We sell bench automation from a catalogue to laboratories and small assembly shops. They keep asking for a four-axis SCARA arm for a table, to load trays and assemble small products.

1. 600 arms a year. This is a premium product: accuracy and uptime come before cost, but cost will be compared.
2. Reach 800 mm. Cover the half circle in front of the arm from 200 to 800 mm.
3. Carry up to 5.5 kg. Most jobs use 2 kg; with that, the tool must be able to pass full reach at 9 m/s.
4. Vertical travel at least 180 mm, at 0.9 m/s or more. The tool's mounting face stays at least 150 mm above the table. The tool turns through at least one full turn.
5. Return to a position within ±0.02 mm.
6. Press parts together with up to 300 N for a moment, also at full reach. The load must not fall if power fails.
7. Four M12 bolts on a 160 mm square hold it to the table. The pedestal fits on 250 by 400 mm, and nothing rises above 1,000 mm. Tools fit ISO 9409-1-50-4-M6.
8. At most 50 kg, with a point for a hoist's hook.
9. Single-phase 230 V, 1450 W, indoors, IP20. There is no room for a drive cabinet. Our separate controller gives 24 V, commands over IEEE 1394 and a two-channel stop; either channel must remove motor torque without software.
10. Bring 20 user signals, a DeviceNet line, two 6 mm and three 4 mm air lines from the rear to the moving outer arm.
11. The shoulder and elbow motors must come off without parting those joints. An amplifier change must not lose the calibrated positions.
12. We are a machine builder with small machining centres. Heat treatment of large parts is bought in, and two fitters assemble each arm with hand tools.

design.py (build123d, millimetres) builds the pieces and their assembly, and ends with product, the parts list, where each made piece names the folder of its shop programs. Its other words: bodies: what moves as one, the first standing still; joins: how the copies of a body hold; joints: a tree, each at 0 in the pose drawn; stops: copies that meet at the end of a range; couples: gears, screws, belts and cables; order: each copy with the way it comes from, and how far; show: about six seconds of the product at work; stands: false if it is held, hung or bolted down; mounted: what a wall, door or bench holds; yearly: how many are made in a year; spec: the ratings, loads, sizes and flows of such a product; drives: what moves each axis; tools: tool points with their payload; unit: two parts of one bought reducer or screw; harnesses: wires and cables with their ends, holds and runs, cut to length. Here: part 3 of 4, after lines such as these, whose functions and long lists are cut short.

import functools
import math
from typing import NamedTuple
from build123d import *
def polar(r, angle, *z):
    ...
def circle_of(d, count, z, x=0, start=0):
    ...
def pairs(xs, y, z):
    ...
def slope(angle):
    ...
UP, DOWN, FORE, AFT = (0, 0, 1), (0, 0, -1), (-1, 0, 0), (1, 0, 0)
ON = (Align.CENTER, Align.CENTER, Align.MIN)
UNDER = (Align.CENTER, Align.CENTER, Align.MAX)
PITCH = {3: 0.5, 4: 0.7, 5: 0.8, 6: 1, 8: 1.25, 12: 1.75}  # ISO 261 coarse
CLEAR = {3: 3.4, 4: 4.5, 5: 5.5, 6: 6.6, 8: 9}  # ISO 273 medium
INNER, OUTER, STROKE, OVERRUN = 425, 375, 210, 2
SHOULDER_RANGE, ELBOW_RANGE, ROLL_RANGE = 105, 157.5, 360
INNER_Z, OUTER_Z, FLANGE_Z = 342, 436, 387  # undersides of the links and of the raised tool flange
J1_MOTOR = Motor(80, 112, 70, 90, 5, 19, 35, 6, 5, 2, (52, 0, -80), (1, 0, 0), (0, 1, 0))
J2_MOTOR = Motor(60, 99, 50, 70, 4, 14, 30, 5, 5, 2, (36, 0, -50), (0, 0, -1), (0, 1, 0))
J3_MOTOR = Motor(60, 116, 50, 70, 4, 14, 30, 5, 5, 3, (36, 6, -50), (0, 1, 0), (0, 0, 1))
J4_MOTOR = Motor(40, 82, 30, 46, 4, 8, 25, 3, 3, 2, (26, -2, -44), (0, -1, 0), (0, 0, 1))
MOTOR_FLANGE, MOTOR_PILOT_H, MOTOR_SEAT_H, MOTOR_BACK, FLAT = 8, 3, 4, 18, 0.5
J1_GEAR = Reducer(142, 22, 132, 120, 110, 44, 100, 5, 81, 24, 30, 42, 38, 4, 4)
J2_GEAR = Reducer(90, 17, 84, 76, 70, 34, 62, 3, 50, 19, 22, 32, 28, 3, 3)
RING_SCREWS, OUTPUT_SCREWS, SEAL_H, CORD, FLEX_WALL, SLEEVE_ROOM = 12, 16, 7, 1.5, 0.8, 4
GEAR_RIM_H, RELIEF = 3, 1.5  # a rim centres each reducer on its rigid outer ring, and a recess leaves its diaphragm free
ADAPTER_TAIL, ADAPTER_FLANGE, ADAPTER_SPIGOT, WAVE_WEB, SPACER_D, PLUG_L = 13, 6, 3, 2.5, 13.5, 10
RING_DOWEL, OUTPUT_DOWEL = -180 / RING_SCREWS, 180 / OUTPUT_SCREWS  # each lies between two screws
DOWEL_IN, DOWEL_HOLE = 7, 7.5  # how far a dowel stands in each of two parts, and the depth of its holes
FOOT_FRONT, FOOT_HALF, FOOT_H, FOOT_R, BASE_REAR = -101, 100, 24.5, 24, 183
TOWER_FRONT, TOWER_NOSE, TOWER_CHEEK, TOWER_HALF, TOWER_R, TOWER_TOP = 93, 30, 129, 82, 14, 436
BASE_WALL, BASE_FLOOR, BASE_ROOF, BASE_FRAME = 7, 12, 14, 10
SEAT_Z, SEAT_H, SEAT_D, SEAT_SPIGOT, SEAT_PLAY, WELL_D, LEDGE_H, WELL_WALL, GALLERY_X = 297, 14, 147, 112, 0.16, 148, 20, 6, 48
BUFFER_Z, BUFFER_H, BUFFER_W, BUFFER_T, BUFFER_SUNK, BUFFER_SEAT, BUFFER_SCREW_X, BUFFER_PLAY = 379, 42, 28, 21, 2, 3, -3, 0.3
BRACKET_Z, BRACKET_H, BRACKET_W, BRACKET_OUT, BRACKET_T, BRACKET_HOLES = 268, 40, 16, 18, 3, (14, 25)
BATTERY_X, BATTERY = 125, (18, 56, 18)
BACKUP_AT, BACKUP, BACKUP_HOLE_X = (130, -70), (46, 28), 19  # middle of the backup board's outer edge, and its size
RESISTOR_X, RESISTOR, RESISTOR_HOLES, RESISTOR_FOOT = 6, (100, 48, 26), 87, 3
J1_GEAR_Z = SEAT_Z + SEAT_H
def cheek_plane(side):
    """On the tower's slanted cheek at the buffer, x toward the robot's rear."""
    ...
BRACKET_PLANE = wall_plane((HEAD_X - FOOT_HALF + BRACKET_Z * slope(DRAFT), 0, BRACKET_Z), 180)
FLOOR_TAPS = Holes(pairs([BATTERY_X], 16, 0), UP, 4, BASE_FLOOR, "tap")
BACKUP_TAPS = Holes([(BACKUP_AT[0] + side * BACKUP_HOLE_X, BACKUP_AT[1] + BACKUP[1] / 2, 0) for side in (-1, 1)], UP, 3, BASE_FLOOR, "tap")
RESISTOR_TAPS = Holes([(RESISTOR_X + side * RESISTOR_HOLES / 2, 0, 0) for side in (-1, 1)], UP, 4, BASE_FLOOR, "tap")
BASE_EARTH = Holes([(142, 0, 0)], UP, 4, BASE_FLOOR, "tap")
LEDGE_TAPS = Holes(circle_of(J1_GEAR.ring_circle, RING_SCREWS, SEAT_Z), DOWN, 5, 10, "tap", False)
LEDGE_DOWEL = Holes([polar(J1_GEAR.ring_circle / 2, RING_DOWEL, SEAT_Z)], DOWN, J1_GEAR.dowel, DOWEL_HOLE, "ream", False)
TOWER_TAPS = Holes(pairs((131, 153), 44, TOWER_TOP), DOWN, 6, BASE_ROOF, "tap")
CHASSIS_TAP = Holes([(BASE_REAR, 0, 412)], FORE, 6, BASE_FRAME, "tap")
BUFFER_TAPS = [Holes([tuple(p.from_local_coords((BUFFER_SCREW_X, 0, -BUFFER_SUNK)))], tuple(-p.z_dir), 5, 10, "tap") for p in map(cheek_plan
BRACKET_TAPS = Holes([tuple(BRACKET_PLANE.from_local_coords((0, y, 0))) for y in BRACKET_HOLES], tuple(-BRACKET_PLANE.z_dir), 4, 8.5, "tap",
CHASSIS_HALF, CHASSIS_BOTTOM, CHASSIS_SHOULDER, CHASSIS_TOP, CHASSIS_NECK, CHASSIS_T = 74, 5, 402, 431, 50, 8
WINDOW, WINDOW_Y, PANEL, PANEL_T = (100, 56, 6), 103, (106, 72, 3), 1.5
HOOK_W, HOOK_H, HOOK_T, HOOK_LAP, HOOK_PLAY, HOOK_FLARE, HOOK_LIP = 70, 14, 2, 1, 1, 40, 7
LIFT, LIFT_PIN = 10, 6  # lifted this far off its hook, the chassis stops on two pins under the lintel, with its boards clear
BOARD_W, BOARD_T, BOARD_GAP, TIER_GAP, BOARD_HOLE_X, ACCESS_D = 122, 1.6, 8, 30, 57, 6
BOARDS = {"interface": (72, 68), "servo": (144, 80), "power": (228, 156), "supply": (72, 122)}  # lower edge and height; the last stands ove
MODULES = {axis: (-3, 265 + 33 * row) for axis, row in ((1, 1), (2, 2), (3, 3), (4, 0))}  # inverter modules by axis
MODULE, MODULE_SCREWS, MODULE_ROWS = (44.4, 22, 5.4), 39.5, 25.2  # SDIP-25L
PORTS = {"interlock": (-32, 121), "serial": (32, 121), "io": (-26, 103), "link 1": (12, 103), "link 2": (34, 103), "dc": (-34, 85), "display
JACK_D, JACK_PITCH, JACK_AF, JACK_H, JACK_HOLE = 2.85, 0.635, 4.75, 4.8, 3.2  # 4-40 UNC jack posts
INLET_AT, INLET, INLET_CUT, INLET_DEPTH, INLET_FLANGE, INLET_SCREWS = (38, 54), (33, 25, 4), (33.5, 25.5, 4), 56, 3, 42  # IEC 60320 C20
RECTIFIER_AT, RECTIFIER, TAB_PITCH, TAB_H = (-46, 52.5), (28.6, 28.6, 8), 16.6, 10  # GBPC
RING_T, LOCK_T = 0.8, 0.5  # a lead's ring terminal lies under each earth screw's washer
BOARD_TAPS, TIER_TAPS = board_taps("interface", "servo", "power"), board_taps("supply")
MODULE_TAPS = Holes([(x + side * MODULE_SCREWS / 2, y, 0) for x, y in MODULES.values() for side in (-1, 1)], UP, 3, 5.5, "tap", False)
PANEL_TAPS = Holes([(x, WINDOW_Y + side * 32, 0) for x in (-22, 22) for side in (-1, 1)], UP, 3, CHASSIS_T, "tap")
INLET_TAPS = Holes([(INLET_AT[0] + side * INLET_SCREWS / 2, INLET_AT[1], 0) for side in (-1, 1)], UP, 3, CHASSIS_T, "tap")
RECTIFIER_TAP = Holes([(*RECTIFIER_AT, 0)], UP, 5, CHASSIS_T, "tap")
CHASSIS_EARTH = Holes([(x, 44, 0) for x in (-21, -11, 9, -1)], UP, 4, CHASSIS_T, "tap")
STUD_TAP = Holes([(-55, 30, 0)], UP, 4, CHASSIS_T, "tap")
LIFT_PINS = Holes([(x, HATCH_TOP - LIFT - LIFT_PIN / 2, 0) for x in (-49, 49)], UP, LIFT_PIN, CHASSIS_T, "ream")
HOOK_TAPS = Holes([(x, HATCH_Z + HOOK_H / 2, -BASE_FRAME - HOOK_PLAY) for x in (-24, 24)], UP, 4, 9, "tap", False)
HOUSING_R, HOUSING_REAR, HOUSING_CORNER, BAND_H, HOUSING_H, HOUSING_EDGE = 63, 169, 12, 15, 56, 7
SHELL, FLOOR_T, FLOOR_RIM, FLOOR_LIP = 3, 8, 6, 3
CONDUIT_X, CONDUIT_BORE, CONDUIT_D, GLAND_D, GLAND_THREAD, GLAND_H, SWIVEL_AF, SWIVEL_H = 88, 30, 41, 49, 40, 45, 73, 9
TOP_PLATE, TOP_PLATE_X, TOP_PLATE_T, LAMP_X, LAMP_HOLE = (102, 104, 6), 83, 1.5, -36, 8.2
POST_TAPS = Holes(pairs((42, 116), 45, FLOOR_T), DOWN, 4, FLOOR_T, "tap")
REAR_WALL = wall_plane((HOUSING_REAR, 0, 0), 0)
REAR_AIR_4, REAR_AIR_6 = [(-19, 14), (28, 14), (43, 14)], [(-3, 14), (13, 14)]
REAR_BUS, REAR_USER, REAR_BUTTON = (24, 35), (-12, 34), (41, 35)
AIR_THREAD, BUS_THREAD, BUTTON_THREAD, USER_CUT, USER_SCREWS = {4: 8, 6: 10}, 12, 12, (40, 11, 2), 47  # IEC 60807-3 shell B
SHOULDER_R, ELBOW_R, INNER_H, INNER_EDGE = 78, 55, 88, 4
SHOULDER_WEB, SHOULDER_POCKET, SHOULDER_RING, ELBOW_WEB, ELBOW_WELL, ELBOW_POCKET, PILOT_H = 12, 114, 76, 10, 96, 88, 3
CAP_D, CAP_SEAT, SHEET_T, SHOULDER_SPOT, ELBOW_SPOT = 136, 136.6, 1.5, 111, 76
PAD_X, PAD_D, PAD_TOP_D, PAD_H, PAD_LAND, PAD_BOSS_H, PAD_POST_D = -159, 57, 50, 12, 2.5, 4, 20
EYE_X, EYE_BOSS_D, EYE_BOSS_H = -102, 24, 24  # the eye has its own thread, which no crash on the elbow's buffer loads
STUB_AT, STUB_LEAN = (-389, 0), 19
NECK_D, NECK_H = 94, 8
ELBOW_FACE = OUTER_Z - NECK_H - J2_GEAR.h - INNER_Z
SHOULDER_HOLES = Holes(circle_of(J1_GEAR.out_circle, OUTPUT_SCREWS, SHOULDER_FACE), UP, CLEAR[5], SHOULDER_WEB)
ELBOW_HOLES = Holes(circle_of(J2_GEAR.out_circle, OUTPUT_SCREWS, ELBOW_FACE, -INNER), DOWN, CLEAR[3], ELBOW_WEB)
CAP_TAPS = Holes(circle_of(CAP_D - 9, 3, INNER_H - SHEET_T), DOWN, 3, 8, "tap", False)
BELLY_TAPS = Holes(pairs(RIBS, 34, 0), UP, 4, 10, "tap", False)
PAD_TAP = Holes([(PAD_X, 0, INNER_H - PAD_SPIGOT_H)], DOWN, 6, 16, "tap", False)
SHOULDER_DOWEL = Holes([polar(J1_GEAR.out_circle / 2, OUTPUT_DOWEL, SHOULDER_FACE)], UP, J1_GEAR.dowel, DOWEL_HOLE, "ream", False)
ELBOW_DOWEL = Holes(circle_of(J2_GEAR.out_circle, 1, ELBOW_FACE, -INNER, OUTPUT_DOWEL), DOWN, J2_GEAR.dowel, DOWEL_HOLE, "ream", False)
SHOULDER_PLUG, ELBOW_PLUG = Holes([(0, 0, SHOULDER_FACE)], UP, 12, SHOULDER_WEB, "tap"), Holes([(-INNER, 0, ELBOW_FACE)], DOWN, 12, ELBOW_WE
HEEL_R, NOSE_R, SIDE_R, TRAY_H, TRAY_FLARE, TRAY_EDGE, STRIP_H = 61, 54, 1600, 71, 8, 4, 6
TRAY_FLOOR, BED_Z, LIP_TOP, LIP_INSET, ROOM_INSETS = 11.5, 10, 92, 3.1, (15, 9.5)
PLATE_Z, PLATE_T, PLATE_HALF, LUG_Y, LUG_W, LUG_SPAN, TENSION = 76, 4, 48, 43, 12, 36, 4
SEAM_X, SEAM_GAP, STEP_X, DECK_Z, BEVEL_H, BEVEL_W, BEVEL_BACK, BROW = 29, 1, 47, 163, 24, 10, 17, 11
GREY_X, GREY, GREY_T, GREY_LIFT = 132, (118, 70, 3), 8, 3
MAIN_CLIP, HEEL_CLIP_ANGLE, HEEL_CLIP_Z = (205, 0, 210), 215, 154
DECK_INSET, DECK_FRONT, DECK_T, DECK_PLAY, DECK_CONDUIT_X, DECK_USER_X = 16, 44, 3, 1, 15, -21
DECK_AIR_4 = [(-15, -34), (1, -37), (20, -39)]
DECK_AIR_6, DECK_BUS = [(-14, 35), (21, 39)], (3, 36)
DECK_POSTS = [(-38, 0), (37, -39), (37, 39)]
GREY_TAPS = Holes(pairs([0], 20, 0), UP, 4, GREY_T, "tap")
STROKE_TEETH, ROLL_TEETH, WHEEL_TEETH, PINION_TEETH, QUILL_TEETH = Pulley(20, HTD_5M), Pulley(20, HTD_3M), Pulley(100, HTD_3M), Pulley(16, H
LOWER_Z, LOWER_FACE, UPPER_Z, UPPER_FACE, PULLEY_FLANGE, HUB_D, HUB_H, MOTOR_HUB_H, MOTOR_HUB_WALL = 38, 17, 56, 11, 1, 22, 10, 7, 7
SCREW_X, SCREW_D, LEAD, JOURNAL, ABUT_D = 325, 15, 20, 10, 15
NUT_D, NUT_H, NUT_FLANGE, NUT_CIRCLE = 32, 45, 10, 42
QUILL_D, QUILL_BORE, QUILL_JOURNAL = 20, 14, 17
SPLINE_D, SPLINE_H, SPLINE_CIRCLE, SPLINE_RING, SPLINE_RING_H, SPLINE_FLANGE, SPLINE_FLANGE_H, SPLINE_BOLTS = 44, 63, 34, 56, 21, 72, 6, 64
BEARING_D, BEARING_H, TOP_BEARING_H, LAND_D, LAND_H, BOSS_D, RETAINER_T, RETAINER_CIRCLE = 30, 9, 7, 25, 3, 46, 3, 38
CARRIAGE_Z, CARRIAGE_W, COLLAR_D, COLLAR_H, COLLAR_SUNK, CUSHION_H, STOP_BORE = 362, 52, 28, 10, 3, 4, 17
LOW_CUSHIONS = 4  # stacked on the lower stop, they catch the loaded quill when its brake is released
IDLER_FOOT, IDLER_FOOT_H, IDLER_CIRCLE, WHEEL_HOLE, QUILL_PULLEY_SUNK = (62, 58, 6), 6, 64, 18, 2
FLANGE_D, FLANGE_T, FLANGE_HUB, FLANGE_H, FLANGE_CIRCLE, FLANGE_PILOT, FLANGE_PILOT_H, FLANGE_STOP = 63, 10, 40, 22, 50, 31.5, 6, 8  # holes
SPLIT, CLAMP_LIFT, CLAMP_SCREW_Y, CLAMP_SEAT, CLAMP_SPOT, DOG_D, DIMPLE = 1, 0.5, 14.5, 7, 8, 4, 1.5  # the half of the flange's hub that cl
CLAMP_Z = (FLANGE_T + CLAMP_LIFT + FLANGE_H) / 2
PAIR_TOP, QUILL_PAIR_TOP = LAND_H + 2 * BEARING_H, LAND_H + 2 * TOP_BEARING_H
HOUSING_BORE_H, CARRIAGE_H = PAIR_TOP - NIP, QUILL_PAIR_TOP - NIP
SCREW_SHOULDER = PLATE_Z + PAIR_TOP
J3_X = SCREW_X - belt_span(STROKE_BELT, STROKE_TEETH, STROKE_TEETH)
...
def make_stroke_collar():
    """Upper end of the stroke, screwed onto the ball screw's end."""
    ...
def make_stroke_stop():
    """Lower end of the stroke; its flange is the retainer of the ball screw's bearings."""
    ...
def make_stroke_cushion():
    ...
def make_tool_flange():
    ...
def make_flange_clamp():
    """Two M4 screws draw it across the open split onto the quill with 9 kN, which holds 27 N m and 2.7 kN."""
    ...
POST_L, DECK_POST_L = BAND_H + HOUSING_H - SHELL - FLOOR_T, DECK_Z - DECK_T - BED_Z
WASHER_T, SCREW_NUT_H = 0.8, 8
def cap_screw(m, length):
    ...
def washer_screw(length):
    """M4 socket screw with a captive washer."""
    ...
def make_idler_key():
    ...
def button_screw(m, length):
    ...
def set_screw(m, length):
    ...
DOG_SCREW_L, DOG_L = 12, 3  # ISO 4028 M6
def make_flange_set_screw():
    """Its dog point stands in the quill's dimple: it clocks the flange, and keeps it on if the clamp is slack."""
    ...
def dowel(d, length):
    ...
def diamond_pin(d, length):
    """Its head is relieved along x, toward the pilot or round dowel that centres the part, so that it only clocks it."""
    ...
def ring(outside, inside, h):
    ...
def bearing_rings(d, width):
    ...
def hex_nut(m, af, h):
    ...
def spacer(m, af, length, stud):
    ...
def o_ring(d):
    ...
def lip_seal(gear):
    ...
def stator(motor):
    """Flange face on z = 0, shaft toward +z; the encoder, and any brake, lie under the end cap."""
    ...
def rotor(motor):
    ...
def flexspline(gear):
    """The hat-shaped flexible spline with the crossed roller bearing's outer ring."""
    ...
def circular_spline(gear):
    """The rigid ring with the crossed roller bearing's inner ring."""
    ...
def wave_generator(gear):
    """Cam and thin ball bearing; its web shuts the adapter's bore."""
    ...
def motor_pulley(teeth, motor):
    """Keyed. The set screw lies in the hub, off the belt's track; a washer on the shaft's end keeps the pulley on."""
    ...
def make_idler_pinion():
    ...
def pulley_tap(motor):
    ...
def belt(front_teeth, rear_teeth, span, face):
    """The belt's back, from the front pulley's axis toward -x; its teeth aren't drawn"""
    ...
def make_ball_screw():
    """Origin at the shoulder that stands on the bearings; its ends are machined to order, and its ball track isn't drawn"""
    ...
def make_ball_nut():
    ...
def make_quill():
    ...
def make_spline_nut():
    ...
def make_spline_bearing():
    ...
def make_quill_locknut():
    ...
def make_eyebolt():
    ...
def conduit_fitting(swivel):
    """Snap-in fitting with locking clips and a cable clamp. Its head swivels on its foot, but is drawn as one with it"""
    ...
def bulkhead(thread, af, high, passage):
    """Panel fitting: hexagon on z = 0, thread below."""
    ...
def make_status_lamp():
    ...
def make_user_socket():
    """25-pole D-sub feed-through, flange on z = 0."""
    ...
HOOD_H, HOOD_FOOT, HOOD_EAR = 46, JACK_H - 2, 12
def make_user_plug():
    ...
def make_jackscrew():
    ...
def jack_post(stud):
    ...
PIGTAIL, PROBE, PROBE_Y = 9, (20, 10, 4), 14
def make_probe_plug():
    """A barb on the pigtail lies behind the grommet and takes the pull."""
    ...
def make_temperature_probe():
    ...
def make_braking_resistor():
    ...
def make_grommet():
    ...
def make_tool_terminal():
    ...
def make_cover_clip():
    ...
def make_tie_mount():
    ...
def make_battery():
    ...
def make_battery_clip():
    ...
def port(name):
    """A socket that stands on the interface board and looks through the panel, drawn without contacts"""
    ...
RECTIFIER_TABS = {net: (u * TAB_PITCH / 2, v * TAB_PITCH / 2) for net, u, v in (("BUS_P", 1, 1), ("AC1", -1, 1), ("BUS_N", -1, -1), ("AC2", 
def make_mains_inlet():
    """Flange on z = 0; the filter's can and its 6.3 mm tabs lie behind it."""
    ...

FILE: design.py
def make_rectifier():
    with BuildPart() as bridge:
        Box(*RECTIFIER, align=UNDER)
        with Locations(*[(*p, -RECTIFIER[2]) for p in RECTIFIER_TABS.values()]):
            Box(6.3, 0.8, TAB_H, align=UNDER)
        bore(CLEAR[5], -RECTIFIER[2], 0)
    return bridge.part


def make_inverter_module():
    """Its hot face on z = 0, its two rows of legs up to the board."""
    with BuildPart() as module:
        Box(*MODULE, align=ON)
        with Locations((0, 0, 3)):
            Box(MODULE[0] - 2, MODULE_ROWS, 0.5, align=ON)
            with GridLocations(0, MODULE_ROWS, 1, 2):
                Box(MODULE[0] - 2, 0.5, BOARD_GAP - 3, align=ON)
        for side in (-1, 1):
            bore(CLEAR[3], 0, MODULE[2], side * MODULE_SCREWS / 2)
    return module.part


# ---------------------------------------------------------------- places
FLIP = Rot(180, 0, 0)
INNER_AT = Pos(0, 0, INNER_Z)
OUTER_AT = Pos(-INNER, 0, OUTER_Z) * Rot(0, 0, 180 - ELBOW_RANGE)
CHASSIS_AT = Plane((BASE_REAR, 0, 0), x_dir=(0, 1, 0), z_dir=AFT).location
MAINS_AT = CHASSIS_AT * Pos(*INLET_AT, CHASSIS_T)
FLOOR_AT = Pos(0, 0, TOWER_TOP)
HOUSING_AT = Pos(0, 0, TOWER_TOP + BAND_H)
ROOF_AT = HOUSING_AT * Pos(0, 0, HOUSING_H)
REAR_AT = HOUSING_AT * REAR_WALL.location
DECK_AT = OUTER_AT * Pos(0, 0, DECK_Z)
USER_AT = [REAR_AT * Pos(REAR_USER), DECK_AT * Pos(DECK_USER_X, 0) * Rot(0, 0, 90)]
J1_AT = Pos(0, 0, J1_GEAR_Z)
J2_AT = OUTER_AT * Pos(0, 0, -NECK_H) * FLIP
J1_MOTOR_AT, J2_MOTOR_AT = (at * Pos(0, 0, -MOTOR_BACK) for at in (J1_AT, J2_AT))
J3_SHAFT_AT, J4_SHAFT_AT = (OUTER_AT * Pos(x, 0, PLATE_Z + PLATE_T) * FLIP for x in (J3_X, J4_X))
J3_MOTOR_AT, J4_MOTOR_AT = J3_SHAFT_AT * Rot(0, 0, 90), J4_SHAFT_AT * Rot(0, 0, -90)
IDLER_AT = OUTER_AT * Pos(IDLER_X, 0, BED_Z)
BRIDGE_AT = OUTER_AT * Pos(SCREW_X, 0, PLATE_Z)
SPLINE_AT = OUTER_AT * Pos(OUTER, 0, BED_Z)
CARRIAGE_AT = OUTER_AT * Pos(OUTER, 0, CARRIAGE_Z)
TOOL_AT = OUTER_AT * Pos(OUTER, 0, FLANGE_Z - OUTER_Z)
CLAMP_AT = TOOL_AT * Pos(0, 0, FLANGE_T + CLAMP_LIFT)
RETAINERS_AT = [IDLER_AT * Pos(0, 0, PAIR_TOP), CARRIAGE_AT * Pos(0, 0, QUILL_PAIR_TOP)]
STOP_AT = BRIDGE_AT * Pos(0, 0, PAIR_TOP)
IDLER_SHAFT_AT = IDLER_AT * Pos(0, 0, LAND_H - 2)
PROBE_PLUG_AT = INNER_AT * Pos(*STUB_AT, -SHEET_T) * Rot(0, STUB_LEAN, 0)
PROBE_AT = INNER_AT * Pos(-INNER, PROBE_Y, ELBOW_FACE - ELBOW_WEB)


def arm(x, z, y=0):
    return OUTER_AT * Pos(x, y, z)


def heads(holes, grip, frame=Location()):
    """Places of the screws that go into the holes through a grip."""
    return [frame * Plane(p, z_dir=-Vector(holes.way)).offset(grip).location for p in holes.at]


def tails(holes, grip, frame=Location()):
    """The same for screws that enter through holes at their far ends, a grip away from their mouths."""
    return [frame * Plane(p, z_dir=holes.way).offset(grip).location for p in holes.at]


def radial(frame, tip, length):
    return frame * Pos(tip + length, 0) * Rot(0, 90, 0)


def on_panels(rear, deck, under=False):
    return [frame * Pos(*p, -wall - 3 if under else 0) for frame, places, wall in ((REAR_AT, rear, SHELL), (DECK_AT, deck, DECK_T)) for p in places]


def board_at(name):
    return CHASSIS_AT * Pos(0, BOARDS[name][0], -BOARD_GAP - (BOARD_T + TIER_GAP) * (name == "supply")) * Rot(0, 180, 0)


def on_wall(solid, start, direction, facing=1):
    """Where a line from inside a solid meets its skin: x upward, z outward or inward."""
    at, outward = solid.find_intersection_points(Axis(start, direction))[-1]
    return Plane(at, x_dir=outward.cross(Vector(UP).cross(outward)), z_dir=outward * facing).location


CLIPS = [OUTER_AT * wall * Rot(0, 0, -90) for wall in (on_wall(cover_body(0), MAIN_CLIP, (0, -1, 0)), on_wall(heel_body(0), (0, 0, HEEL_CLIP_Z), polar(1, HEEL_CLIP_ANGLE, 0)))]
TIE_MOUNTS = [*[on_wall(base_room(), *line, -1) for line in BASE_TIES], arm(J4_X, ARM_TIE_Z, -J4_MOTOR.side / 2) * Rot(90, 0, 0)]
TERMINAL_AT = arm(*TERMINAL_PLACE, -J2_MOTOR.side / 2) * Rot(90, 0, 0)


if __name__ == "__main__":
    shoulder_buffer = make_shoulder_buffer()
    shaft_spacer = make_shaft_spacer()
    badge = make_badge()
    bearing_retainer = make_bearing_retainer()
    stroke_cushion = make_stroke_cushion()
    cover_clip = make_cover_clip()
    user_socket = make_user_socket()
    jackscrew = make_jackscrew()
    tie_mount = make_tie_mount()
    inverter_module = make_inverter_module()
    assembly = Compound(children=[
        Location() * make_base(),  # Base-1
        *[cheek_plane(side).offset(-BUFFER_SUNK).location * shoulder_buffer for side in (-1, 1)],  # Shoulder buffer
        *[heads(tap, BUFFER_SEAT)[0] * button_screw(5, 10) for tap in BUFFER_TAPS],  # Buffer screw
        BRACKET_PLANE.location * make_front_bracket(),  # Front bracket-1
        *[place * cap_screw(4, 10) for place in heads(BRACKET_TAPS, BRACKET_T)],  # Bracket screw
        J1_MOTOR_AT * make_drive_seat(),  # Drive seat-1
        J1_MOTOR_AT * stator(J1_MOTOR),  # Shoulder stator-1
        J1_MOTOR_AT * rotor(J1_MOTOR),  # Shoulder rotor-1
        *[place * cap_screw(5, 16) for place in heads(SEAT_HOLES[1], MOTOR_FLANGE, J1_MOTOR_AT)],  # Shoulder motor screw
        J1_AT * Pos(0, 0, -SEAL_H - RELIEF) * lip_seal(J1_GEAR),  # Shoulder lip seal-1
        J1_AT * Pos(0, 0, -ADAPTER_TAIL) * make_shoulder_adapter(),  # Shoulder adapter-1
        J1_AT * Pos(0, 0, J1_GEAR.wave_z + ADAPTER_FLANGE) * cap_screw(5, 25),  # Shoulder centre screw-1
        J1_AT * flexspline(J1_GEAR),  # Shoulder flexspline-1
        J1_AT * circular_spline(J1_GEAR),  # Shoulder circular spline-1
        J1_AT * wave_generator(J1_GEAR),  # Shoulder wave generator-1
        *[place * cap_screw(4, 12) for place in heads(adapter_taps(J1_GEAR), ADAPTER_FLANGE - ADAPTER_TAIL, J1_AT)],  # Shoulder wave screw
        *[place * cap_screw(5, 45) for place in heads(LEDGE_TAPS, SEAT_H + J1_GEAR.ring_h)],  # Shoulder ring screw
        *[place * cap_screw(4, 30) for place in tails(SEAT_TAPS, SEAT_H + J1_GEAR.ring_h, J1_MOTOR_AT)],  # Seat screw
        heads(LEDGE_DOWEL, -DOWEL_IN)[0] * Rot(0, 0, RING_DOWEL) * diamond_pin(J1_GEAR.dowel, SEAT_H + 2 * DOWEL_IN),  # Seat dowel-1
        tails(SHOULDER_DOWEL, -DOWEL_IN, INNER_AT)[0] * Rot(0, 0, OUTPUT_DOWEL) * diamond_pin(J1_GEAR.dowel, 2 * DOWEL_IN),  # Shoulder dowel-1
        *[place * cap_screw(5, 20) for place in tails(SHOULDER_HOLES, SHOULDER_WEB, INNER_AT)],  # Shoulder output screw
        J1_AT * Pos(0, 0, 0.4 * CORD) * o_ring(gear_seals(J1_GEAR)[0]),  # Shoulder flange seal-1
        J1_AT * Pos(0, 0, J1_GEAR.h - 0.4 * CORD) * o_ring(gear_seals(J1_GEAR)[1]),  # Shoulder output seal-1
        J2_MOTOR_AT * stator(J2_MOTOR),  # Elbow stator-1
        J2_MOTOR_AT * rotor(J2_MOTOR),  # Elbow rotor-1
        *[place * cap_screw(4, 16) for place in heads(J2_MOTOR_TAPS, MOTOR_FLANGE, OUTER_AT)],  # Elbow motor screw
        J2_AT * Pos(0, 0, -SEAL_H - RELIEF) * lip_seal(J2_GEAR),  # Elbow lip seal-1
        J2_AT * Pos(0, 0, -ADAPTER_TAIL) * make_elbow_adapter(),  # Elbow adapter-1
        J2_AT * Pos(0, 0, J2_GEAR.wave_z + ADAPTER_FLANGE) * cap_screw(5, 25),  # Elbow centre screw-1
        J2_AT * Rot(0, 0, -RING_DOWEL) * flexspline(J2_GEAR),  # Elbow flexspline-1
        J2_AT * circular_spline(J2_GEAR),  # Elbow circular spline-1
        J2_AT * wave_generator(J2_GEAR),  # Elbow wave generator-1
        *[place * cap_screw(3, 12) for place in heads(adapter_taps(J2_GEAR), ADAPTER_FLANGE - ADAPTER_TAIL, J2_AT)],  # Elbow wave screw
        *[place * cap_screw(3, 25) for place in heads(NECK_TAPS, J2_GEAR.ring_h, OUTER_AT)],  # Elbow ring screw
        heads(NECK_DOWEL, -DOWEL_IN, OUTER_AT)[0] * diamond_pin(J2_GEAR.dowel, 2 * DOWEL_IN),  # Elbow dowel-1

        tails(ELBOW_DOWEL, -DOWEL_IN, INNER_AT)[0] * Rot(0, 0, -OUTPUT_DOWEL) * diamond_pin(J2_GEAR.dowel, 2 * DOWEL_IN),  # Elbow dowel-2
        *[at * Pos(0, 0, motor.reach) * shaft_spacer for at, motor in ((J1_MOTOR_AT, J1_MOTOR), (J2_MOTOR_AT, J2_MOTOR))],  # Shaft spacer
        *[place * cap_screw(3, 16) for place in tails(ELBOW_HOLES, ELBOW_WEB, INNER_AT)],  # Elbow output screw
        J2_AT * Pos(0, 0, 0.4 * CORD) * o_ring(gear_seals(J2_GEAR)[0]),  # Elbow flange seal-1
        J2_AT * Pos(0, 0, J2_GEAR.h - 0.4 * CORD) * o_ring(gear_seals(J2_GEAR)[1]),  # Elbow output seal-1
        INNER_AT * make_inner_link(),  # Inner link-1
        *[tails(tap, PLUG_L, INNER_AT)[0] * set_screw(tap.d, PLUG_L) for tap in (SHOULDER_PLUG, ELBOW_PLUG)],  # Access plug
        INNER_AT * Pos(0, 0, INNER_H - SHEET_T) * make_shoulder_cap(),  # Shoulder cap-1
        *[place * button_screw(3, 8) for place in heads(CAP_TAPS, SHEET_T, INNER_AT)],  # Cap screw
        INNER_AT * Pos(0, 0, -SHEET_T) * make_belly_cover(),  # Belly cover-1
        *[place * button_screw(4, 10) for place in heads(BELLY_TAPS, SHEET_T, INNER_AT)],  # Belly screw
        *[INNER_AT * badge_plane(side).location * badge for side in (-1, 1)],  # Badge
        INNER_AT * Pos(PAD_X, 0, INNER_H - POST_SUNK) * make_buffer_post(),  # Buffer post-1
        INNER_AT * Pos(PAD_X, 0, INNER_H + PAD_BOSS_H) * make_elbow_buffer(),  # Elbow buffer-1
        INNER_AT * Pos(PAD_X, 0, INNER_H + PAD_BOSS_H + PAD_H) * cap_screw(PAD_TAP.d, 40),  # Post screw-1
        INNER_AT * Pos(EYE_X, 0, INNER_H) * make_eyebolt(),  # Eyebolt-1
        INNER_AT * Pos(*STUB_AT, -SHEET_T) * make_grommet(),  # Grommet-1
        PROBE_PLUG_AT * make_probe_plug(),  # Probe plug-1
        PROBE_AT * make_temperature_probe(),  # Temperature probe-1
        OUTER_AT * make_outer_link(),  # Outer link-1
        SPLINE_AT * make_spline_bearing(),  # Spline bearing-1
        SPLINE_AT * make_spline_nut(),  # Spline nut-1
        arm(OUTER, QUILL_Z) * make_quill(),  # Quill-1
        *[SPLINE_AT * Pos(p) * cap_screw(4, 16) for p in circle_of(SPLINE_BOLTS, 6, SPLINE_FLANGE_H)],  # Spline screw
        arm(OUTER, LOWER_Z) * make_quill_pulley(),  # Quill pulley-1
        *[place * cap_screw(4, 30) for place in tails(QUILL_PULLEY_HOLES, QUILL_PULLEY_HOLES.depth, arm(OUTER, LOWER_Z))],  # Quill pulley screw
        TOOL_AT * make_tool_flange(),  # Tool flange-1
        radial(TOOL_AT * Pos(0, 0, CLAMP_Z), QUILL_D / 2 - DIMPLE, DOG_SCREW_L) * make_flange_set_screw(),  # Flange set screw-1
        CLAMP_AT * make_flange_clamp(),  # Flange clamp-1
        *[place * cap_screw(4, 16) for place in heads(CLAMP_HOLES, 0, CLAMP_AT)],  # Flange clamp screw
        IDLER_AT * make_idler_housing(),  # Idler housing-1
        *[IDLER_AT * Pos(p) * washer_screw(16) for p in circle_of(IDLER_CIRCLE, 4, IDLER_FOOT_H, start=45)],  # Idler housing screw
        IDLER_SHAFT_AT * make_idler_shaft(),  # Idler shaft-1
        IDLER_SHAFT_AT * KEY_PLANE.location * make_idler_key(),  # Idler key-1
        arm(IDLER_X, LOWER_Z) * make_idler_pinion(),  # Idler pinion-1
        arm(IDLER_X, UPPER_Z) * make_idler_pulley(),  # Idler pulley-1
        radial(arm(SCREW_X, UPPER_Z + HUB_TAP.at[0][2]), JOURNAL / 2 - FLAT, 6) * set_screw(4, 6),  # Hub set screw-1
        arm(IDLER_X, UPPER_Z + UPPER_FACE + HUB_H) * ring(15, 5.3, 1.2),  # Idler washer-1
        arm(IDLER_X, UPPER_Z + UPPER_FACE + HUB_H + 1.2) * cap_screw(5, 10),  # Idler end screw-1
        BRIDGE_AT * make_screw_bridge(),  # Screw bridge-1
        *[place * cap_screw(4, 16) for place in heads(BRIDGE_HOLES, 0, BRIDGE_AT)],  # Bridge screw
        heads(LUG_DOWELS, -DOWEL_IN, OUTER_AT)[0] * dowel(LUG_DOWELS.d, 2 * DOWEL_IN),  # Bridge dowel-1
        heads(LUG_DOWELS, -DOWEL_IN, OUTER_AT)[1] * Rot(0, 0, 90) * diamond_pin(LUG_DOWELS.d, 2 * DOWEL_IN),  # Bridge pin-1
        *[at * Pos(0, 0, LAND_H + z) * bearing_rings(JOURNAL, BEARING_H)[0] for at in (IDLER_AT, BRIDGE_AT) for z in (0, BEARING_H)],  # Shaft bearing inner
        *[at * Pos(0, 0, LAND_H + z) * bearing_rings(JOURNAL, BEARING_H)[1] for at in (IDLER_AT, BRIDGE_AT) for z in (0, BEARING_H)],  # Shaft bearing outer
        *[CARRIAGE_AT * Pos(0, 0, LAND_H + z) * bearing_rings(QUILL_JOURNAL, TOP_BEARING_H)[0] for z in (0, TOP_BEARING_H)],  # Quill bearing inner
        *[CARRIAGE_AT * Pos(0, 0, LAND_H + z) * bearing_rings(QUILL_JOURNAL, TOP_BEARING_H)[1] for z in (0, TOP_BEARING_H)],  # Quill bearing outer
        *[place * bearing_retainer for place in RETAINERS_AT],  # Bearing retainer
        *[p * button_screw(3, 8) for at in (RETAINERS_AT[0], STOP_AT, RETAINERS_AT[1]) for p in heads(retainer_taps(0), RETAINER_T, at)],  # Retainer screw
        arm(SCREW_X, SCREW_SHOULDER) * make_ball_screw(),  # Ball screw-1
        arm(SCREW_X, CARRIAGE_Z + CARRIAGE_H) * make_ball_nut(),  # Ball nut-1
        *[place * cap_screw(4, 20) for place in heads(NUT_TAPS, NUT_FLANGE, CARRIAGE_AT)],  # Ball nut screw
        arm(SCREW_X, UPPER_Z) * make_screw_pulley(),  # Screw pulley-1
        arm(SCREW_X, UPPER_Z - SCREW_NUT_H) * hex_nut(JOURNAL, 16, SCREW_NUT_H),  # Screw locknut-1
        STOP_AT * make_stroke_stop(),  # Stroke stop-1
        arm(SCREW_X, HIGH_STOP + CUSHION_H) * make_stroke_collar(),  # Stroke collar-1
        arm(SCREW_X, HIGH_STOP + CUSHION_H + COLLAR_H) * cap_screw(6, 16),  # Collar screw-1
        *[arm(SCREW_X, z) * stroke_cushion for z in [LOW_STOP - k * CUSHION_H for k in range(LOW_CUSHIONS, 0, -1)] + [HIGH_STOP]],  # Stroke cushion
        CARRIAGE_AT * make_connecting_plate(),  # Connecting plate-1
        CARRIAGE_AT * Pos(0, 0, QUILL_PAIR_TOP) * make_quill_locknut(),  # Quill locknut-1
        arm(J3_X, PLATE_Z) * make_stroke_motor_plate(),  # Stroke motor plate-1
        J3_MOTOR_AT * stator(J3_MOTOR),  # Stroke stator-1
        J3_SHAFT_AT * rotor(J3_MOTOR),  # Stroke rotor-1
        *[place * cap_screw(4, 12) for place in heads(plate_taps(J3_MOTOR), MOTOR_FLANGE, arm(J3_X, PLATE_Z))],  # Stroke motor screw
        arm(J3_X, UPPER_Z) * motor_pulley(STROKE_TEETH, J3_MOTOR),  # Stroke motor pulley-1
        heads(pulley_tap(J3_MOTOR), 6 - MOTOR_HUB_WALL, arm(J3_X, UPPER_Z))[0] * set_screw(4, 6),  # Stroke set screw-1
        J3_SHAFT_AT * Pos(0, 0, J3_MOTOR.reach) * ring(20, 5.3, 1.5),  # Stroke end washer-1
        J3_SHAFT_AT * Pos(0, 0, J3_MOTOR.reach + 1.5) * cap_screw(5, 12),  # Stroke end screw-1
        *[arm(J3_X, PLATE_Z) * Pos(p) * washer_screw(12) for p in pairs((-LUG_SPAN / 2, LUG_SPAN / 2), LUG_Y, PLATE_T)],  # Stroke plate screw
        arm(J4_X, PLATE_Z) * make_roll_motor_plate(),  # Roll motor plate-1
        J4_MOTOR_AT * stator(J4_MOTOR),  # Roll stator-1
        J4_SHAFT_AT * rotor(J4_MOTOR),  # Roll rotor-1
        *[place * cap_screw(4, 12) for place in heads(plate_taps(J4_MOTOR), MOTOR_FLANGE, arm(J4_X, PLATE_Z))],  # Roll motor screw
        arm(J4_X, UPPER_Z) * motor_pulley(ROLL_TEETH, J4_MOTOR),  # Roll motor pulley-1
        heads(pulley_tap(J4_MOTOR), 6 - MOTOR_HUB_WALL, arm(J4_X, UPPER_Z))[0] * set_screw(4, 6),  # Roll set screw-1
        J4_SHAFT_AT * Pos(0, 0, J4_MOTOR.reach) * ring(12, 3.2, 1),  # Roll end washer-1
        J4_SHAFT_AT * Pos(0, 0, J4_MOTOR.reach + 1) * cap_screw(3, 8),  # Roll end screw-1
        *[arm(J4_X, PLATE_Z) * Pos(p) * washer_screw(12) for p in pairs((-LUG_SPAN / 2, LUG_SPAN / 2), LUG_Y, PLATE_T)],  # Roll plate screw
        arm(SCREW_X, UPPER_Z + 1) * belt(STROKE_TEETH, STROKE_TEETH, SCREW_X - J3_X, UPPER_FACE),  # Stroke belt-1
        arm(IDLER_X, UPPER_Z + 1) * belt(WHEEL_TEETH, ROLL_TEETH, IDLER_X - J4_X, UPPER_FACE),  # First roll belt-1
        arm(OUTER, LOWER_Z + 1) * belt(QUILL_TEETH, PINION_TEETH, OUTER - IDLER_X, LOWER_FACE),  # Second roll belt-1
        *[arm(x, BED_Z, y) * spacer(4, 8, DECK_POST_L, 8) for x, y in DECK_POSTS],  # Deck post
        DECK_AT * Pos(0, 0, -DECK_T) * make_connector_deck(),  # Connector deck-1
        *[DECK_AT * Pos(p) * button_screw(4, 8) for p in DECK_POSTS],  # Deck screw
        arm(0, TRAY_H) * make_main_seam_strip(),  # Main seam strip-1
        arm(0, TRAY_H) * make_elbow_seam_strip(),  # Elbow seam strip-1
        OUTER_AT * make_main_cover(),  # Main cover-1
        *[OUTER_AT * p.location * button_screw(4, 10) for p in MAIN_SCREWS],  # Main cover screw
        OUTER_AT * make_elbow_cover(),  # Elbow cover-1
        *[OUTER_AT * p.location * button_screw(4, 10) for p in HEEL_SCREWS],  # Elbow cover screw
        *[place * cover_clip for place in CLIPS],  # Cover clip
        *[OUTER_AT * GREY_PLACE * Pos(p) * ring(12, 4.3, GREY_LIFT) for p in GREY_TAPS.at],  # Grey plate spacer
        OUTER_AT * GREY_PLACE * Pos(0, 0, GREY_LIFT) * make_grey_plate(),  # Grey plate-1
        *[place * button_screw(4, 12) for place in heads(GREY_TAPS, SHELL, OUTER_AT * GREY_PLACE)],  # Grey plate screw
        FLOOR_AT * make_housing_floor(),  # Housing floor-1
        *[place * cap_screw(6, 20) for place in heads(TOWER_TAPS, FLOOR_T)],  # Floor screw
        *[FLOOR_AT * Pos(p) * spacer(4, 8, POST_L, 6) for p in POST_TAPS.at],  # Housing post
        HOUSING_AT * make_cable_housing(),  # Cable housing-1
        ROOF_AT * Pos(TOP_PLATE_X, 0) * make_top_plate(),  # Top plate-1
        *[ROOF_AT * Pos(x, y, TOP_PLATE_T) * button_screw(4, 12) for x, y, _ in POST_TAPS.at],  # Top plate screw
        ROOF_AT * Pos(LAMP_X, 0) * make_status_lamp(),  # Status lamp-1
        ROOF_AT * Pos(LAMP_X, 0, -SHELL - 3) * hex_nut(8, 10, 3),  # Lamp nut-1
        ROOF_AT * Pos(CONDUIT_X, 0, TOP_PLATE_T) * conduit_fitting(SWIVEL_H),  # Swivel fitting-1
        DECK_AT * Pos(DECK_CONDUIT_X, 0) * conduit_fitting(0),  # Deck fitting-1
        *[place * hex_nut(GLAND_THREAD, 46, 6) for place in [ROOF_AT * Pos(CONDUIT_X, 0, -6), DECK_AT * Pos(DECK_CONDUIT_X, 0, -DECK_T - 6)]],  # Fitting nut
        *[place * bulkhead(AIR_THREAD[4], 11, 13, 4) for place in on_panels(REAR_AIR_4, DECK_AIR_4)],  # Small air fitting
        *[place * hex_nut(AIR_THREAD[4], 10, 3) for place in on_panels(REAR_AIR_4, DECK_AIR_4, True)],  # Small air nut
        *[place * bulkhead(AIR_THREAD[6], 12, 13, 6) for place in on_panels(REAR_AIR_6, DECK_AIR_6)],  # Large air fitting
        *[place * hex_nut(AIR_THREAD[6], 12, 3) for place in on_panels(REAR_AIR_6, DECK_AIR_6, True)],  # Large air nut
        *[place * bulkhead(BUS_THREAD, 14, 12, 0) for place in on_panels([REAR_BUS], [DECK_BUS])],  # Fieldbus socket
        *[place * hex_nut(BUS_THREAD, 14, 3) for place in on_panels([REAR_BUS], [DECK_BUS], True)],  # Fieldbus nut
        REAR_AT * Pos(REAR_BUTTON) * bulkhead(BUTTON_THREAD, 14, 7, 0),  # Brake button-1
        REAR_AT * Pos(*REAR_BUTTON, -SHELL - 3) * hex_nut(BUTTON_THREAD, 14, 3),  # Button nut-1
        *[place * user_socket for place in USER_AT],  # User socket
        *[at * Pos(side * USER_SCREWS / 2, 0, 1) * jack_post(8) for at in USER_AT for side in (-1, 1)],  # Socket post
        *[at * Pos(side * USER_SCREWS / 2, 0, -wall - 2.4) * Rot(0, 0, 30) * hex_nut(JACK_D, JACK_AF, 2.4) for at, wall in zip(USER_AT, (SHELL, DECK_T)) for side in (-1, 1)],  # Socket nut
        USER_AT[1] * Pos(0, 0, 3) * make_user_plug(),  # User plug-1
        *[USER_AT[1] * Pos(side * USER_SCREWS / 2, 0, 3 + HOOD_EAR) * jackscrew for side in (-1, 1)],  # Jackscrew
        *[place * tie_mount for place in TIE_MOUNTS],  # Tie mount
        TERMINAL_AT * make_tool_terminal(),  # Tool terminal-1
        Pos(RESISTOR_X, 0, BASE_FLOOR) * make_braking_resistor(),  # Braking resistor-1
        *[place * cap_screw(4, 10) for place in tails(RESISTOR_TAPS, BASE_FLOOR + RESISTOR_FOOT)],  # Resistor screw
        Pos(BATTERY_X, 0, BASE_FLOOR) * make_battery_clip(),  # Battery clip-1
        *[place * button_screw(4, 10) for place in tails(FLOOR_TAPS, BASE_FLOOR + 2)],  # Clip screw
        Pos(BATTERY_X, 0, BASE_FLOOR + 5) * make_battery(),  # Battery-1
        *[place * spacer(3, 5.5, BOARD_GAP, 6) for place in tails(BACKUP_TAPS, BASE_FLOOR)],  # Backup spacer
        Pos(*BACKUP_AT, BASE_FLOOR + BOARD_GAP) * make_backup_board(),  # Backup board-1
        *[place * button_screw(3, 6) for place in tails(BACKUP_TAPS, BASE_FLOOR + BOARD_GAP + BOARD_T)],  # Backup screw
        CHASSIS_AT * make_amplifier_chassis(),  # Amplifier chassis-1
        heads(CHASSIS_TAP, CHASSIS_T)[0] * cap_screw(6, 20),  # Chassis screw-1
        CHASSIS_AT * Pos(0, *HOOK_TAPS.at[0][1:]) * Rot(0, 180, 0) * make_hook_plate(),  # Hook plate-1
        *[place * button_screw(4, 10) for place in heads(HOOK_TAPS, HOOK_T, CHASSIS_AT)],  # Hook screw
        *[place * dowel(LIFT_PIN, 2 * DOWEL_IN) for place in heads(LIFT_PINS, -DOWEL_IN, CHASSIS_AT)],  # Lift pin
        CHASSIS_AT * Pos(0, WINDOW_Y, -PANEL_T) * make_interface_panel(),  # Interface panel-1
        *[place * button_screw(3, 8) for place in heads(PANEL_TAPS, PANEL_T, CHASSIS_AT)],  # Panel screw
        *[CHASSIS_AT * Pos(p) * jack_post(6) for p in JACKS],  # Panel post
        MAINS_AT * make_mains_inlet(),  # Mains inlet-1
        *[place * button_screw(3, 10) for place in tails(INLET_TAPS, CHASSIS_T + INLET_FLANGE, CHASSIS_AT)],  # Inlet screw
        CHASSIS_AT * Pos(RECTIFIER_AT) * make_rectifier(),  # Rectifier-1
        heads(RECTIFIER_TAP, RECTIFIER[2], CHASSIS_AT)[0] * cap_screw(5, 16),  # Rectifier screw-1
        *[place * spacer(3, 5.5, BOARD_GAP, 6) for place in heads(BOARD_TAPS, 0, CHASSIS_AT)],  # Board spacer
        board_at("interface") * make_interface_board(),  # Interface board-1
        board_at("servo") * make_servo_board(),  # Servo board-1
        board_at("power") * make_power_board(),  # Power board-1
        *[place * button_screw(3, 6) for place in heads(BOARD_TAPS._replace(at=[p for p in BOARD_TAPS.at if p not in TIER_TAPS.at]), BOARD_GAP + BOARD_T, CHASSIS_AT)],  # Board screw
        *[place * spacer(3, 5.5, TIER_GAP, 6) for place in heads(TIER_TAPS, BOARD_GAP + BOARD_T, CHASSIS_AT)],  # Tier spacer
        board_at("supply") * make_supply_board(),  # Supply board-1
        *[place * button_screw(3, 6) for place in heads(TIER_TAPS, BOARD_GAP + TIER_GAP + 2 * BOARD_T, CHASSIS_AT)],  # Tier screw
        *[CHASSIS_AT * Pos(p) * FLIP * inverter_module for p in MODULES.values()],  # Inverter module
        *[place * button_screw(3, 10) for place in heads(MODULE_TAPS, MODULE[2], CHASSIS_AT)],  # Module screw
        CHASSIS_AT * Pos(*PORTS["interlock"], -BOARD_GAP) * port("interlock"),  # Interlock socket-1
        CHASSIS_AT * Pos(*PORTS["serial"], -BOARD_GAP) * port("serial"),  # Serial socket-1
        CHASSIS_AT * Pos(*PORTS["io"], -BOARD_GAP) * port("io"),  # Signal socket-1
        CHASSIS_AT * Pos(*PORTS["link 1"], -BOARD_GAP) * port("link 1"),  # First link socket-1
        CHASSIS_AT * Pos(*PORTS["link 2"], -BOARD_GAP) * port("link 2"),  # Second link socket-1
        CHASSIS_AT * Pos(*PORTS["dc"], -BOARD_GAP) * port("dc"),  # Supply socket-1
        CHASSIS_AT * Pos(*PORTS["display"], -BOARD_GAP) * port("display"),  # Display-1
        *[place * cap_screw(4, 8) for place in heads(CHASSIS_EARTH, RING_T + LOCK_T, CHASSIS_AT)],  # Chassis earth screw
        tails(BASE_EARTH, BASE_FLOOR + RING_T + LOCK_T)[0] * cap_screw(4, 8),  # Base earth screw-1
        *[place * cap_screw(4, 6) for place in heads(PLATE_EARTH, RING_T + LOCK_T, arm(J4_X, PLATE_Z))],  # Arm earth screw
        tails(STUD_TAP, CHASSIS_T + LOCK_T, CHASSIS_AT)[0] * cap_screw(4, 8),  # Earth stud-1
        *[place * ring(8, 4.3, LOCK_T) for place in [*heads(CHASSIS_EARTH, RING_T, CHASSIS_AT), *tails(STUD_TAP, CHASSIS_T, CHASSIS_AT), *tails(BASE_EARTH, BASE_FLOOR + RING_T), *heads(PLATE_EARTH, RING_T, arm(J4_X, PLATE_Z))]],  # Earth washer
    ])


# ---------------------------------------------------------------- product
# The foundry delivers base and links heat treated to T6, which is no step of theirs here
CAST, ALU, ALU_SHEET, STEEL, SHEET, PLATE_STEEL = "aluminium A356", "aluminium 6061-T6", "aluminium 5052-H32", "steel C45", "steel DC01", "mild steel S235"
CREAM, CREAM_PLASTIC, AMBER, DARK, ZINC = "#efecdc paint", "#ebe6d5 plastic", "#a9502c plastic", "#3c3e42 plastic", "zinc steel"
SHOULDER_SERVO, ELBOW_SERVO, ROLL_SERVO = (f"AC servo motor 200 V {watts} W, {top} rpm at most, with absolute encoder" for watts, top in ((750, 5000), (400, 6500), (100, 6000)))
STROKE_SERVO = "AC servo motor 200 V 200 W with absolute encoder and 24 V holding brake"
SHOULDER_UNIT, ELBOW_UNIT = (f"strain wave reducer size {size} 50:1 with crossed roller bearing" for size in (32, 20))
BALL_SCREW, BALL_SPLINE = "ball screw 15x20 with flanged nut", "rotary ball spline 20 with hollow shaft"
SHAFT_BEARING, QUILL_BEARING = (f"angular contact ball bearing {size}, sealed, matched back to back" for size in (7200, 7903))
RATIO = 50
FINE = {8: 0.75, 10: 0.75, 12: 1}  # pitches of panel threads


def made(folder, material, finish, **more):
    return {"folder": folder, "material": material, "finish": finish, **more}


def bought(name, finish=None, grams=None, **more):
    return {"bought": name, **({"finish": finish, "grams": grams} if finish else {}), **more}


def bright(name):
    return {"bought": name, "finish": ZINC}


def rubber(name):
    return {"bought": name, "material": "rubber NBR", "finish": "black rubber"}


def thread(d, z0, z1, male=False, pitch=None):
    return {"male": male, "d": d, "pitch": pitch or PITCH.get(d, 1), "from": [0, 0, z0], "to": [0, 0, z1]}


def threads(holes):
    return [{"male": False, "d": holes.d, "pitch": PITCH[holes.d], "from": list(p), "to": list(Vector(p) + Vector(holes.way) * holes.depth)} for p in holes.at]


def bought_spacer(m, length, stud, grams):
    return bought(f"hexagon spacer M{m} x {length}, male and female", ZINC, grams, threads=[thread(m, 0, -stud, True), thread(m, length, length - 2.25 * m)])


def bought_diamond_pin(d, length, grams):
    return bought(f"diamond dowel pin {d} m6 x {length}, hardened and ground", "steel", grams)


def bought_washer_screw(length):
    return bought(f"socket screw M4x{length} with captive washer", "blackened steel", 1.2 + length / 12, threads=[thread(4, 0, WASHER_T - length, True)])


def bought_jack_post(stud):
    return bought(f"D-sub jack post 4-40, stud {stud}", "chrome", 0.8, threads=[thread(JACK_D, 0, -stud, True, JACK_PITCH), thread(JACK_D, JACK_H, 0.8, pitch=JACK_PITCH)])


def bought_d_sub(name, port_name, grams):
    inserts = [{**thread(JACK_D, 0, 0, pitch=JACK_PITCH), "from": [x, 0, BOARD_GAP - PANEL_T], "to": [x, 0, 1]} for x, _ in jack_places(port_name)]
    return bought(f"{name} with 4-40 inserts", "steel", grams, threads=inserts)


def panel_part(name, d, grams):
    return bought(name, "chrome", grams, threads=[thread(d, 0, -12, True, FINE[d])])


def panel_nut(d):
    return bought(f"panel nut M{d}x{FINE[d]}", "chrome", d / 9, threads=[thread(d, 0, 3, pitch=FINE[d])])


def point(frame, *local):
    return [round(v, 3) for v in (frame * Pos(*local or (0, 0, 0))).position]


def way(frame, *local):
    return [round(v, 5) for v in (frame * Pos(*local or UP)).position - frame.position]


COPIES = {"Shoulder buffer": 2, "Buffer screw": 2, "Bracket screw": 2, "Shoulder motor screw": 4, "Shoulder wave screw": 4, "Shoulder ring screw": 12,
          "Shoulder output screw": 16, "Elbow motor screw": 4, "Elbow wave screw": 4, "Elbow ring screw": 12, "Elbow output screw": 16, "Cap screw": 3, "Belly screw": 6,
          "Seat screw": 2, "Elbow dowel": 2, "Shaft spacer": 2, "Access plug": 2, "Flange clamp screw": 2,
          "Badge": 2, "Spline screw": 6, "Quill pulley screw": 6, "Idler housing screw": 4, "Bridge screw": 4, "Shaft bearing inner": 4, "Shaft bearing outer": 4,
          "Quill bearing inner": 2, "Quill bearing outer": 2, "Bearing retainer": 2, "Retainer screw": 12, "Ball nut screw": 4, "Stroke cushion": LOW_CUSHIONS + 1,
          "Stroke motor screw": 4, "Stroke plate screw": 4, "Roll motor screw": 4, "Roll plate screw": 4, "Deck post": 3, "Deck screw": 3, "Main cover screw": 6,
          "Elbow cover screw": 5, "Cover clip": 2, "Grey plate spacer": 2, "Grey plate screw": 2, "Floor screw": 4, "Housing post": 4, "Top plate screw": 4,
          "Fitting nut": 2, "Small air fitting": 6, "Small air nut": 6, "Large air fitting": 4, "Large air nut": 4, "Fieldbus socket": 2, "Fieldbus nut": 2,
          "User socket": 2, "Socket post": 4, "Socket nut": 4, "Tie mount": 5, "Resistor screw": 2, "Clip screw": 2, "Hook screw": 2, "Panel screw": 4, "Inlet screw": 2,
          "Jackscrew": 2, "Backup spacer": 2, "Backup screw": 2, "Lift pin": 2, "Panel post": 6, "Tier spacer": 4, "Tier screw": 4,
          "Board spacer": 14, "Board screw": 10, "Inverter module": 4, "Module screw": 8, "Chassis earth screw": 4, "Arm earth screw": 2, "Earth washer": 8}
BOARD_PORTS = ["Interlock socket", "Serial socket", "Signal socket", "First link socket", "Second link socket", "Supply socket", "Display"]


def each(*names):
    """All copies of the pieces; a copy's or a group's name stands for itself."""
    return [copy for name in names for copy in ([name] if "-" in name or name[0] == "@" else [f"{name}-{k + 1}" for k in range(COPIES.get(name, 1))])]


def some(name, first, last):
    return [f"{name}-{k}" for k in range(first, last + 1)]


def put(names, direction=UP, travel=60):
    return {"put": each(*[names] if isinstance(names, str) else names), "from": list(direction), "travel": travel}

def in_turn(names, direction=UP, travel=60):
    return [put(name, direction, travel) for name in names]


def group(name, first, *steps):
    return {"group": name, "steps": [{"put": each(*first)}, *steps]}


def hinge(name, on, moves, frame, **more):
    return {"name": name, "type": "hinge", "on": on, "moves": moves, "at": point(frame), "axis": UP, **more}


def bearing(name, k):
    return [f"{name} bearing inner-{k}", f"{name} bearing outer-{k}"]


def motor_group(name):
    return group(f"{name.lower()} drive", [f"{name} stator", f"{name} rotor"], put(f"{name} motor plate", DOWN), put(f"{name} motor screw", UP, 130),
                 *in_turn([f"{name} motor pulley", f"{name} end washer", f"{name} end screw"], DOWN), put(f"{name} set screw", way(OUTER_AT, 0, 1, 0)))


def reducer_steps(name, screws, pin, direction):
    unit = [f"{name} flexspline", f"{name} circular spline", f"{name} wave generator"]
    return in_turn([f"{name} flange seal", unit, screws, f"{name} wave screw", f"{name} centre screw", pin, f"{name} output seal"], direction, 150)


def panel_steps(k, out):
    """The user's fittings on the cable housing (1) or on the deck (2)."""
    small, large, inward = (3 * k - 2, 3 * k), (2 * k - 1, 2 * k), [-v for v in out]
    return [put([*some("Small air fitting", *small), *some("Large air fitting", *large), f"Fieldbus socket-{k}", f"User socket-{k}"], out, 30), put(some("Socket post", *large), out, 30),
            put([*some("Small air nut", *small), *some("Large air nut", *large), f"Fieldbus nut-{k}", *some("Socket nut", *large)], inward, 30)]


ALONG, BACK, REAR_OUT = way(OUTER_AT, 1, 0, 0), way(OUTER_AT, -1, 0, 0), way(REAR_AT)
*CUSHION_STACK, TOP_CUSHION = each("Stroke cushion")
# Screws and set screws in metal go in with medium thread locker, which also seals those in the reducers' grease; earth screws have toothed washers.
ORDER = [
    {"put": ["Base-1"]}, {"put": ["Braking resistor-1"], "path": [[0, 0, 30], [250, 0, 0]]}, *in_turn(["Resistor screw", "Earth washer-6", "Base earth screw"], UP, 450),
    {"put": ["Battery clip-1"], "path": [[0, 0, 30], [100, 0, 0]]}, put("Clip screw", UP, 450), {"put": ["Battery-1"], "path": [[0, 0, 30], [100, 0, 0]]},
    *[{"put": each(name), "path": [[0, 0, 35], [0, 45, 0], [100, 0, 0]]} for name in ("Backup spacer", "Backup board", "Backup screw")],
    put("Tie mount-1", AFT, 100), *[{"put": [f"Tie mount-{k}"], "path": [[0, y, 0], [140, 0, 0]]} for k, y in ((2, 20), (3, -20), (4, 35))],
    group("shoulder drive", ["Drive seat"], put(["Shoulder stator", "Shoulder rotor"], DOWN), put("Shoulder motor screw", DOWN, 130),
          *in_turn(["Shoulder lip seal", "Seat dowel", "Shoulder adapter", "Shaft spacer-1"]), *reducer_steps("Shoulder", "Seat screw", "Shoulder dowel", UP)),
    put("@shoulder drive", UP, 280), put("Shoulder ring screw", UP, 150),
    *[put(f"{name}-{k}", cheek_plane(side).z_dir) for k, side in ((1, -1), (2, 1)) for name in ("Shoulder buffer", "Buffer screw")],
    *in_turn(["Front bracket", "Bracket screw"], BRACKET_PLANE.z_dir),
    *in_turn(["Inner link", "Shoulder output screw", "Access plug-1", "Shoulder cap", "Cap screw", "Buffer post", "Elbow buffer", "Post screw", "Eyebolt"], UP, 110),
    *[put(f"Badge-{k}", badge_plane(side).z_dir) for k, side in ((1, -1), (2, 1))],
    group("idler", ["Idler housing"], *in_turn([bearing("Shaft", 1), bearing("Shaft", 2), "Bearing retainer-1", some("Retainer screw", 1, 4)]), put("Idler shaft", DOWN, 80),
          put("Idler key", ALONG), *in_turn(["Idler pinion", "Idler pulley", "Idler washer", "Idler end screw"])),
    group("screw", ["Screw bridge"], *in_turn([bearing("Shaft", 3), bearing("Shaft", 4), "Stroke stop", some("Retainer screw", 5, 8), *CUSHION_STACK]),
          group("carriage", ["Connecting plate"], *in_turn([bearing("Quill", 1), bearing("Quill", 2), "Bearing retainer-2", some("Retainer screw", 9, 12)]), put(["Ball screw", "Ball nut"], UP, 350), put("Ball nut screw"),
                *in_turn([TOP_CUSHION, "Stroke collar", "Collar screw"])),
          put("@carriage"), *in_turn(["Screw pulley", "Screw locknut"], DOWN), put("Hub set screw", ALONG)),
    motor_group("Stroke"), motor_group("Roll"),
    group("outer arm", ["Outer link"], put(["Elbow stator", "Elbow rotor"], UP, 130), put("Elbow motor screw", UP, 130), put(["Bridge dowel", "Bridge pin"]),
          *in_turn(["Elbow lip seal", "Elbow dowel-1", "Elbow adapter", "Shaft spacer-2"], DOWN), *reducer_steps("Elbow", "Elbow ring screw", "Elbow dowel-2", DOWN),
          put(["Spline bearing", "Spline nut", "Quill"], UP, 150), put("Spline screw", UP, 110), put("Quill pulley", UP, 370), put("Quill pulley screw", UP, 80),
          *in_turn(["@idler", "Idler housing screw"], UP, 110), {"put": ["Second roll belt-1"], "in_place": "threaded"},
          *in_turn(["@screw", "Bridge screw", "Quill locknut"]), {"put": ["Stroke belt-1", "First roll belt-1"], "in_place": "threaded"},
          *in_turn(["@stroke drive", "Stroke plate screw", "@roll drive", "Roll plate screw", some("Earth washer", 7, 8), "Arm earth screw", "Deck post"], UP, 130), put("Tie mount-5", way(TIE_MOUNTS[4])), put("Tool terminal", UP, 100),
          put("Tool flange", DOWN), put("Flange set screw", ALONG), *in_turn(["Flange clamp", "Flange clamp screw"], BACK)),
    put("@outer arm", UP, 100), *in_turn(["Elbow output screw", "Access plug-2", "Temperature probe"], DOWN, 70),
    group("belly", ["Belly cover"], put("Grommet", DOWN), put("Probe plug", (-slope(STUB_LEAN), 0, -1))),
    {"put": ["@belly"], "path": [[0, 0, -1], [-50, 0, 0], [0, 0, -20]]}, put("Belly screw", DOWN),
    *in_turn(["Housing floor", "Floor screw", "Housing post"]),
    group("housing", ["Cable housing"], *panel_steps(1, REAR_OUT), put("Brake button", REAR_OUT), put("Button nut", way(REAR_AT, *DOWN), 30), put("Status lamp"), put("Lamp nut", DOWN)),
    group("swivel", ["Top plate"], put("Swivel fitting"), put("Fitting nut-1", DOWN)),
    group("deck", ["Connector deck"], *panel_steps(2, UP), put("Deck fitting"), put("Fitting nut-2", DOWN)),
    *in_turn(["@housing", "@swivel", "Top plate screw", "@deck", "Deck screw", "User plug", "Jackscrew"], UP, 80),
    group("amplifier", ["Amplifier chassis"], *in_turn(["Mains inlet", "Inlet screw", "Earth washer-5", "Earth stud"], AFT, 80),
          *in_turn(["Lift pin", "Hook plate", "Hook screw", "Interface panel", "Panel screw", "Rectifier", "Rectifier screw", "Board spacer"], FORE),
          group("interface", ["Interface board"], put(BOARD_PORTS, AFT)), group("power", ["Power board"], put("Inverter module", AFT)),
          *in_turn(["@interface", "Servo board", "@power", "Module screw", "Board screw", "Tier spacer", "Supply board", "Tier screw", some("Earth washer", 1, 4), "Chassis earth screw"], FORE), put("Panel post", AFT)),
    {"put": ["@amplifier"], "path": [[0, 0, LIFT - 0.5], [120, 0, 0]]}, put("Chassis screw", AFT),
    group("heel", ["Elbow cover"], put("Elbow seam strip", DOWN)),
    put("@heel", BACK, 110), *[put(f"Elbow cover screw-{k + 1}", way(OUTER_AT * p.location), 20) for k, p in enumerate(HEEL_SCREWS)],
    group("cover", ["Main cover"], put("Main seam strip", DOWN), *in_turn(["Grey plate spacer", "Grey plate"]), put("Grey plate screw", way(OUTER_AT * GREY_PLACE, *DOWN), 170)),
    put("@cover", UP, 340), *[put(f"Main cover screw-{k + 1}", way(OUTER_AT * p.location), 20) for k, p in enumerate(MAIN_SCREWS)],
    *[put(f"Cover clip-{k + 1}", way(place), 20) for k, place in enumerate(CLIPS)],
]


# ---------------------------------------------------------------- wiring
# 230 V, 11.3 A at 1450 W: filtered inlet, Mains harness, the supply board's fuse and stop relays, rectifier, capacitors, 325 V Bus link, power board.
# Braking: above 396 V, and whenever the mains are off, the chopper on the supply board's J3 feeds the resistor on the base's floor.
# Earth: from the inlet to the chassis; from there, each by its own screw, to the base, the shoulder's motor and the outer link's motors.
# 24 V 3 A: supply socket and fuse on the interface board, ribbons; from it 5 V for the encoders and 3.3 V for logic. Its minus is earthed by the boards' screws.
# Stop: two channels from the controller come through the interlock socket. Either one cuts off the gates, opens a mains pole and applies the brakes.
# Motors: power board J1 (Shoulder harness, 4.4 A), J2 to J4 (Arm harness, 2.8, 1.6 and 0.9 A). Encoders: servo board J1 and J2. Each screen has a pin at both ends.
# The battery reaches the encoders from the backup board on the base's floor, not through the amplifier. The zeros are taken on the buffers, the cushion and the flange's dowel hole.
# Brake, 0.35 A: servo board J5. Lamp and brake release button: J6. The user's 24 lines, fieldbus and five air tubes run from the cable housing to the deck.
# The Arm harness is crimped on the bench, drawn through conduit and fittings, and plugged before housing and deck are shut. Its two clamps are tightened
# with the arm straight, so that it twists at most 238 degrees each way on 0.86 m: 278 a metre, where its stiffest cable bears 358.
# The probe under the elbow's reducer is read with a hand-held meter, at the plug that hangs there.
# The runs to the amplifier are loose and long enough to draw it 100 mm out and unplug it.
MOTOR_AMPS, MAINS_AMPS, BUS_AMPS = {1: 4.4, 2: 2.8, 3: 1.6, 4: 0.9}, 11.3, 6
FIELDBUS = [("DRAIN", "screen"), ("NET_V", "red"), ("NET_0", "black"), ("CAN_H", "white"), ("CAN_L", "blue")]  # DeviceNet
ARCH = [(73, 0, 630), (45, 0, 699), (-2, 0, 765), (-56, 0, 808), (-114, 1, 833), (-177, 2, 842), (-240, 3, 835), (-300, 4, 812), (-353, 5, 770), (-390, 5, 718)]
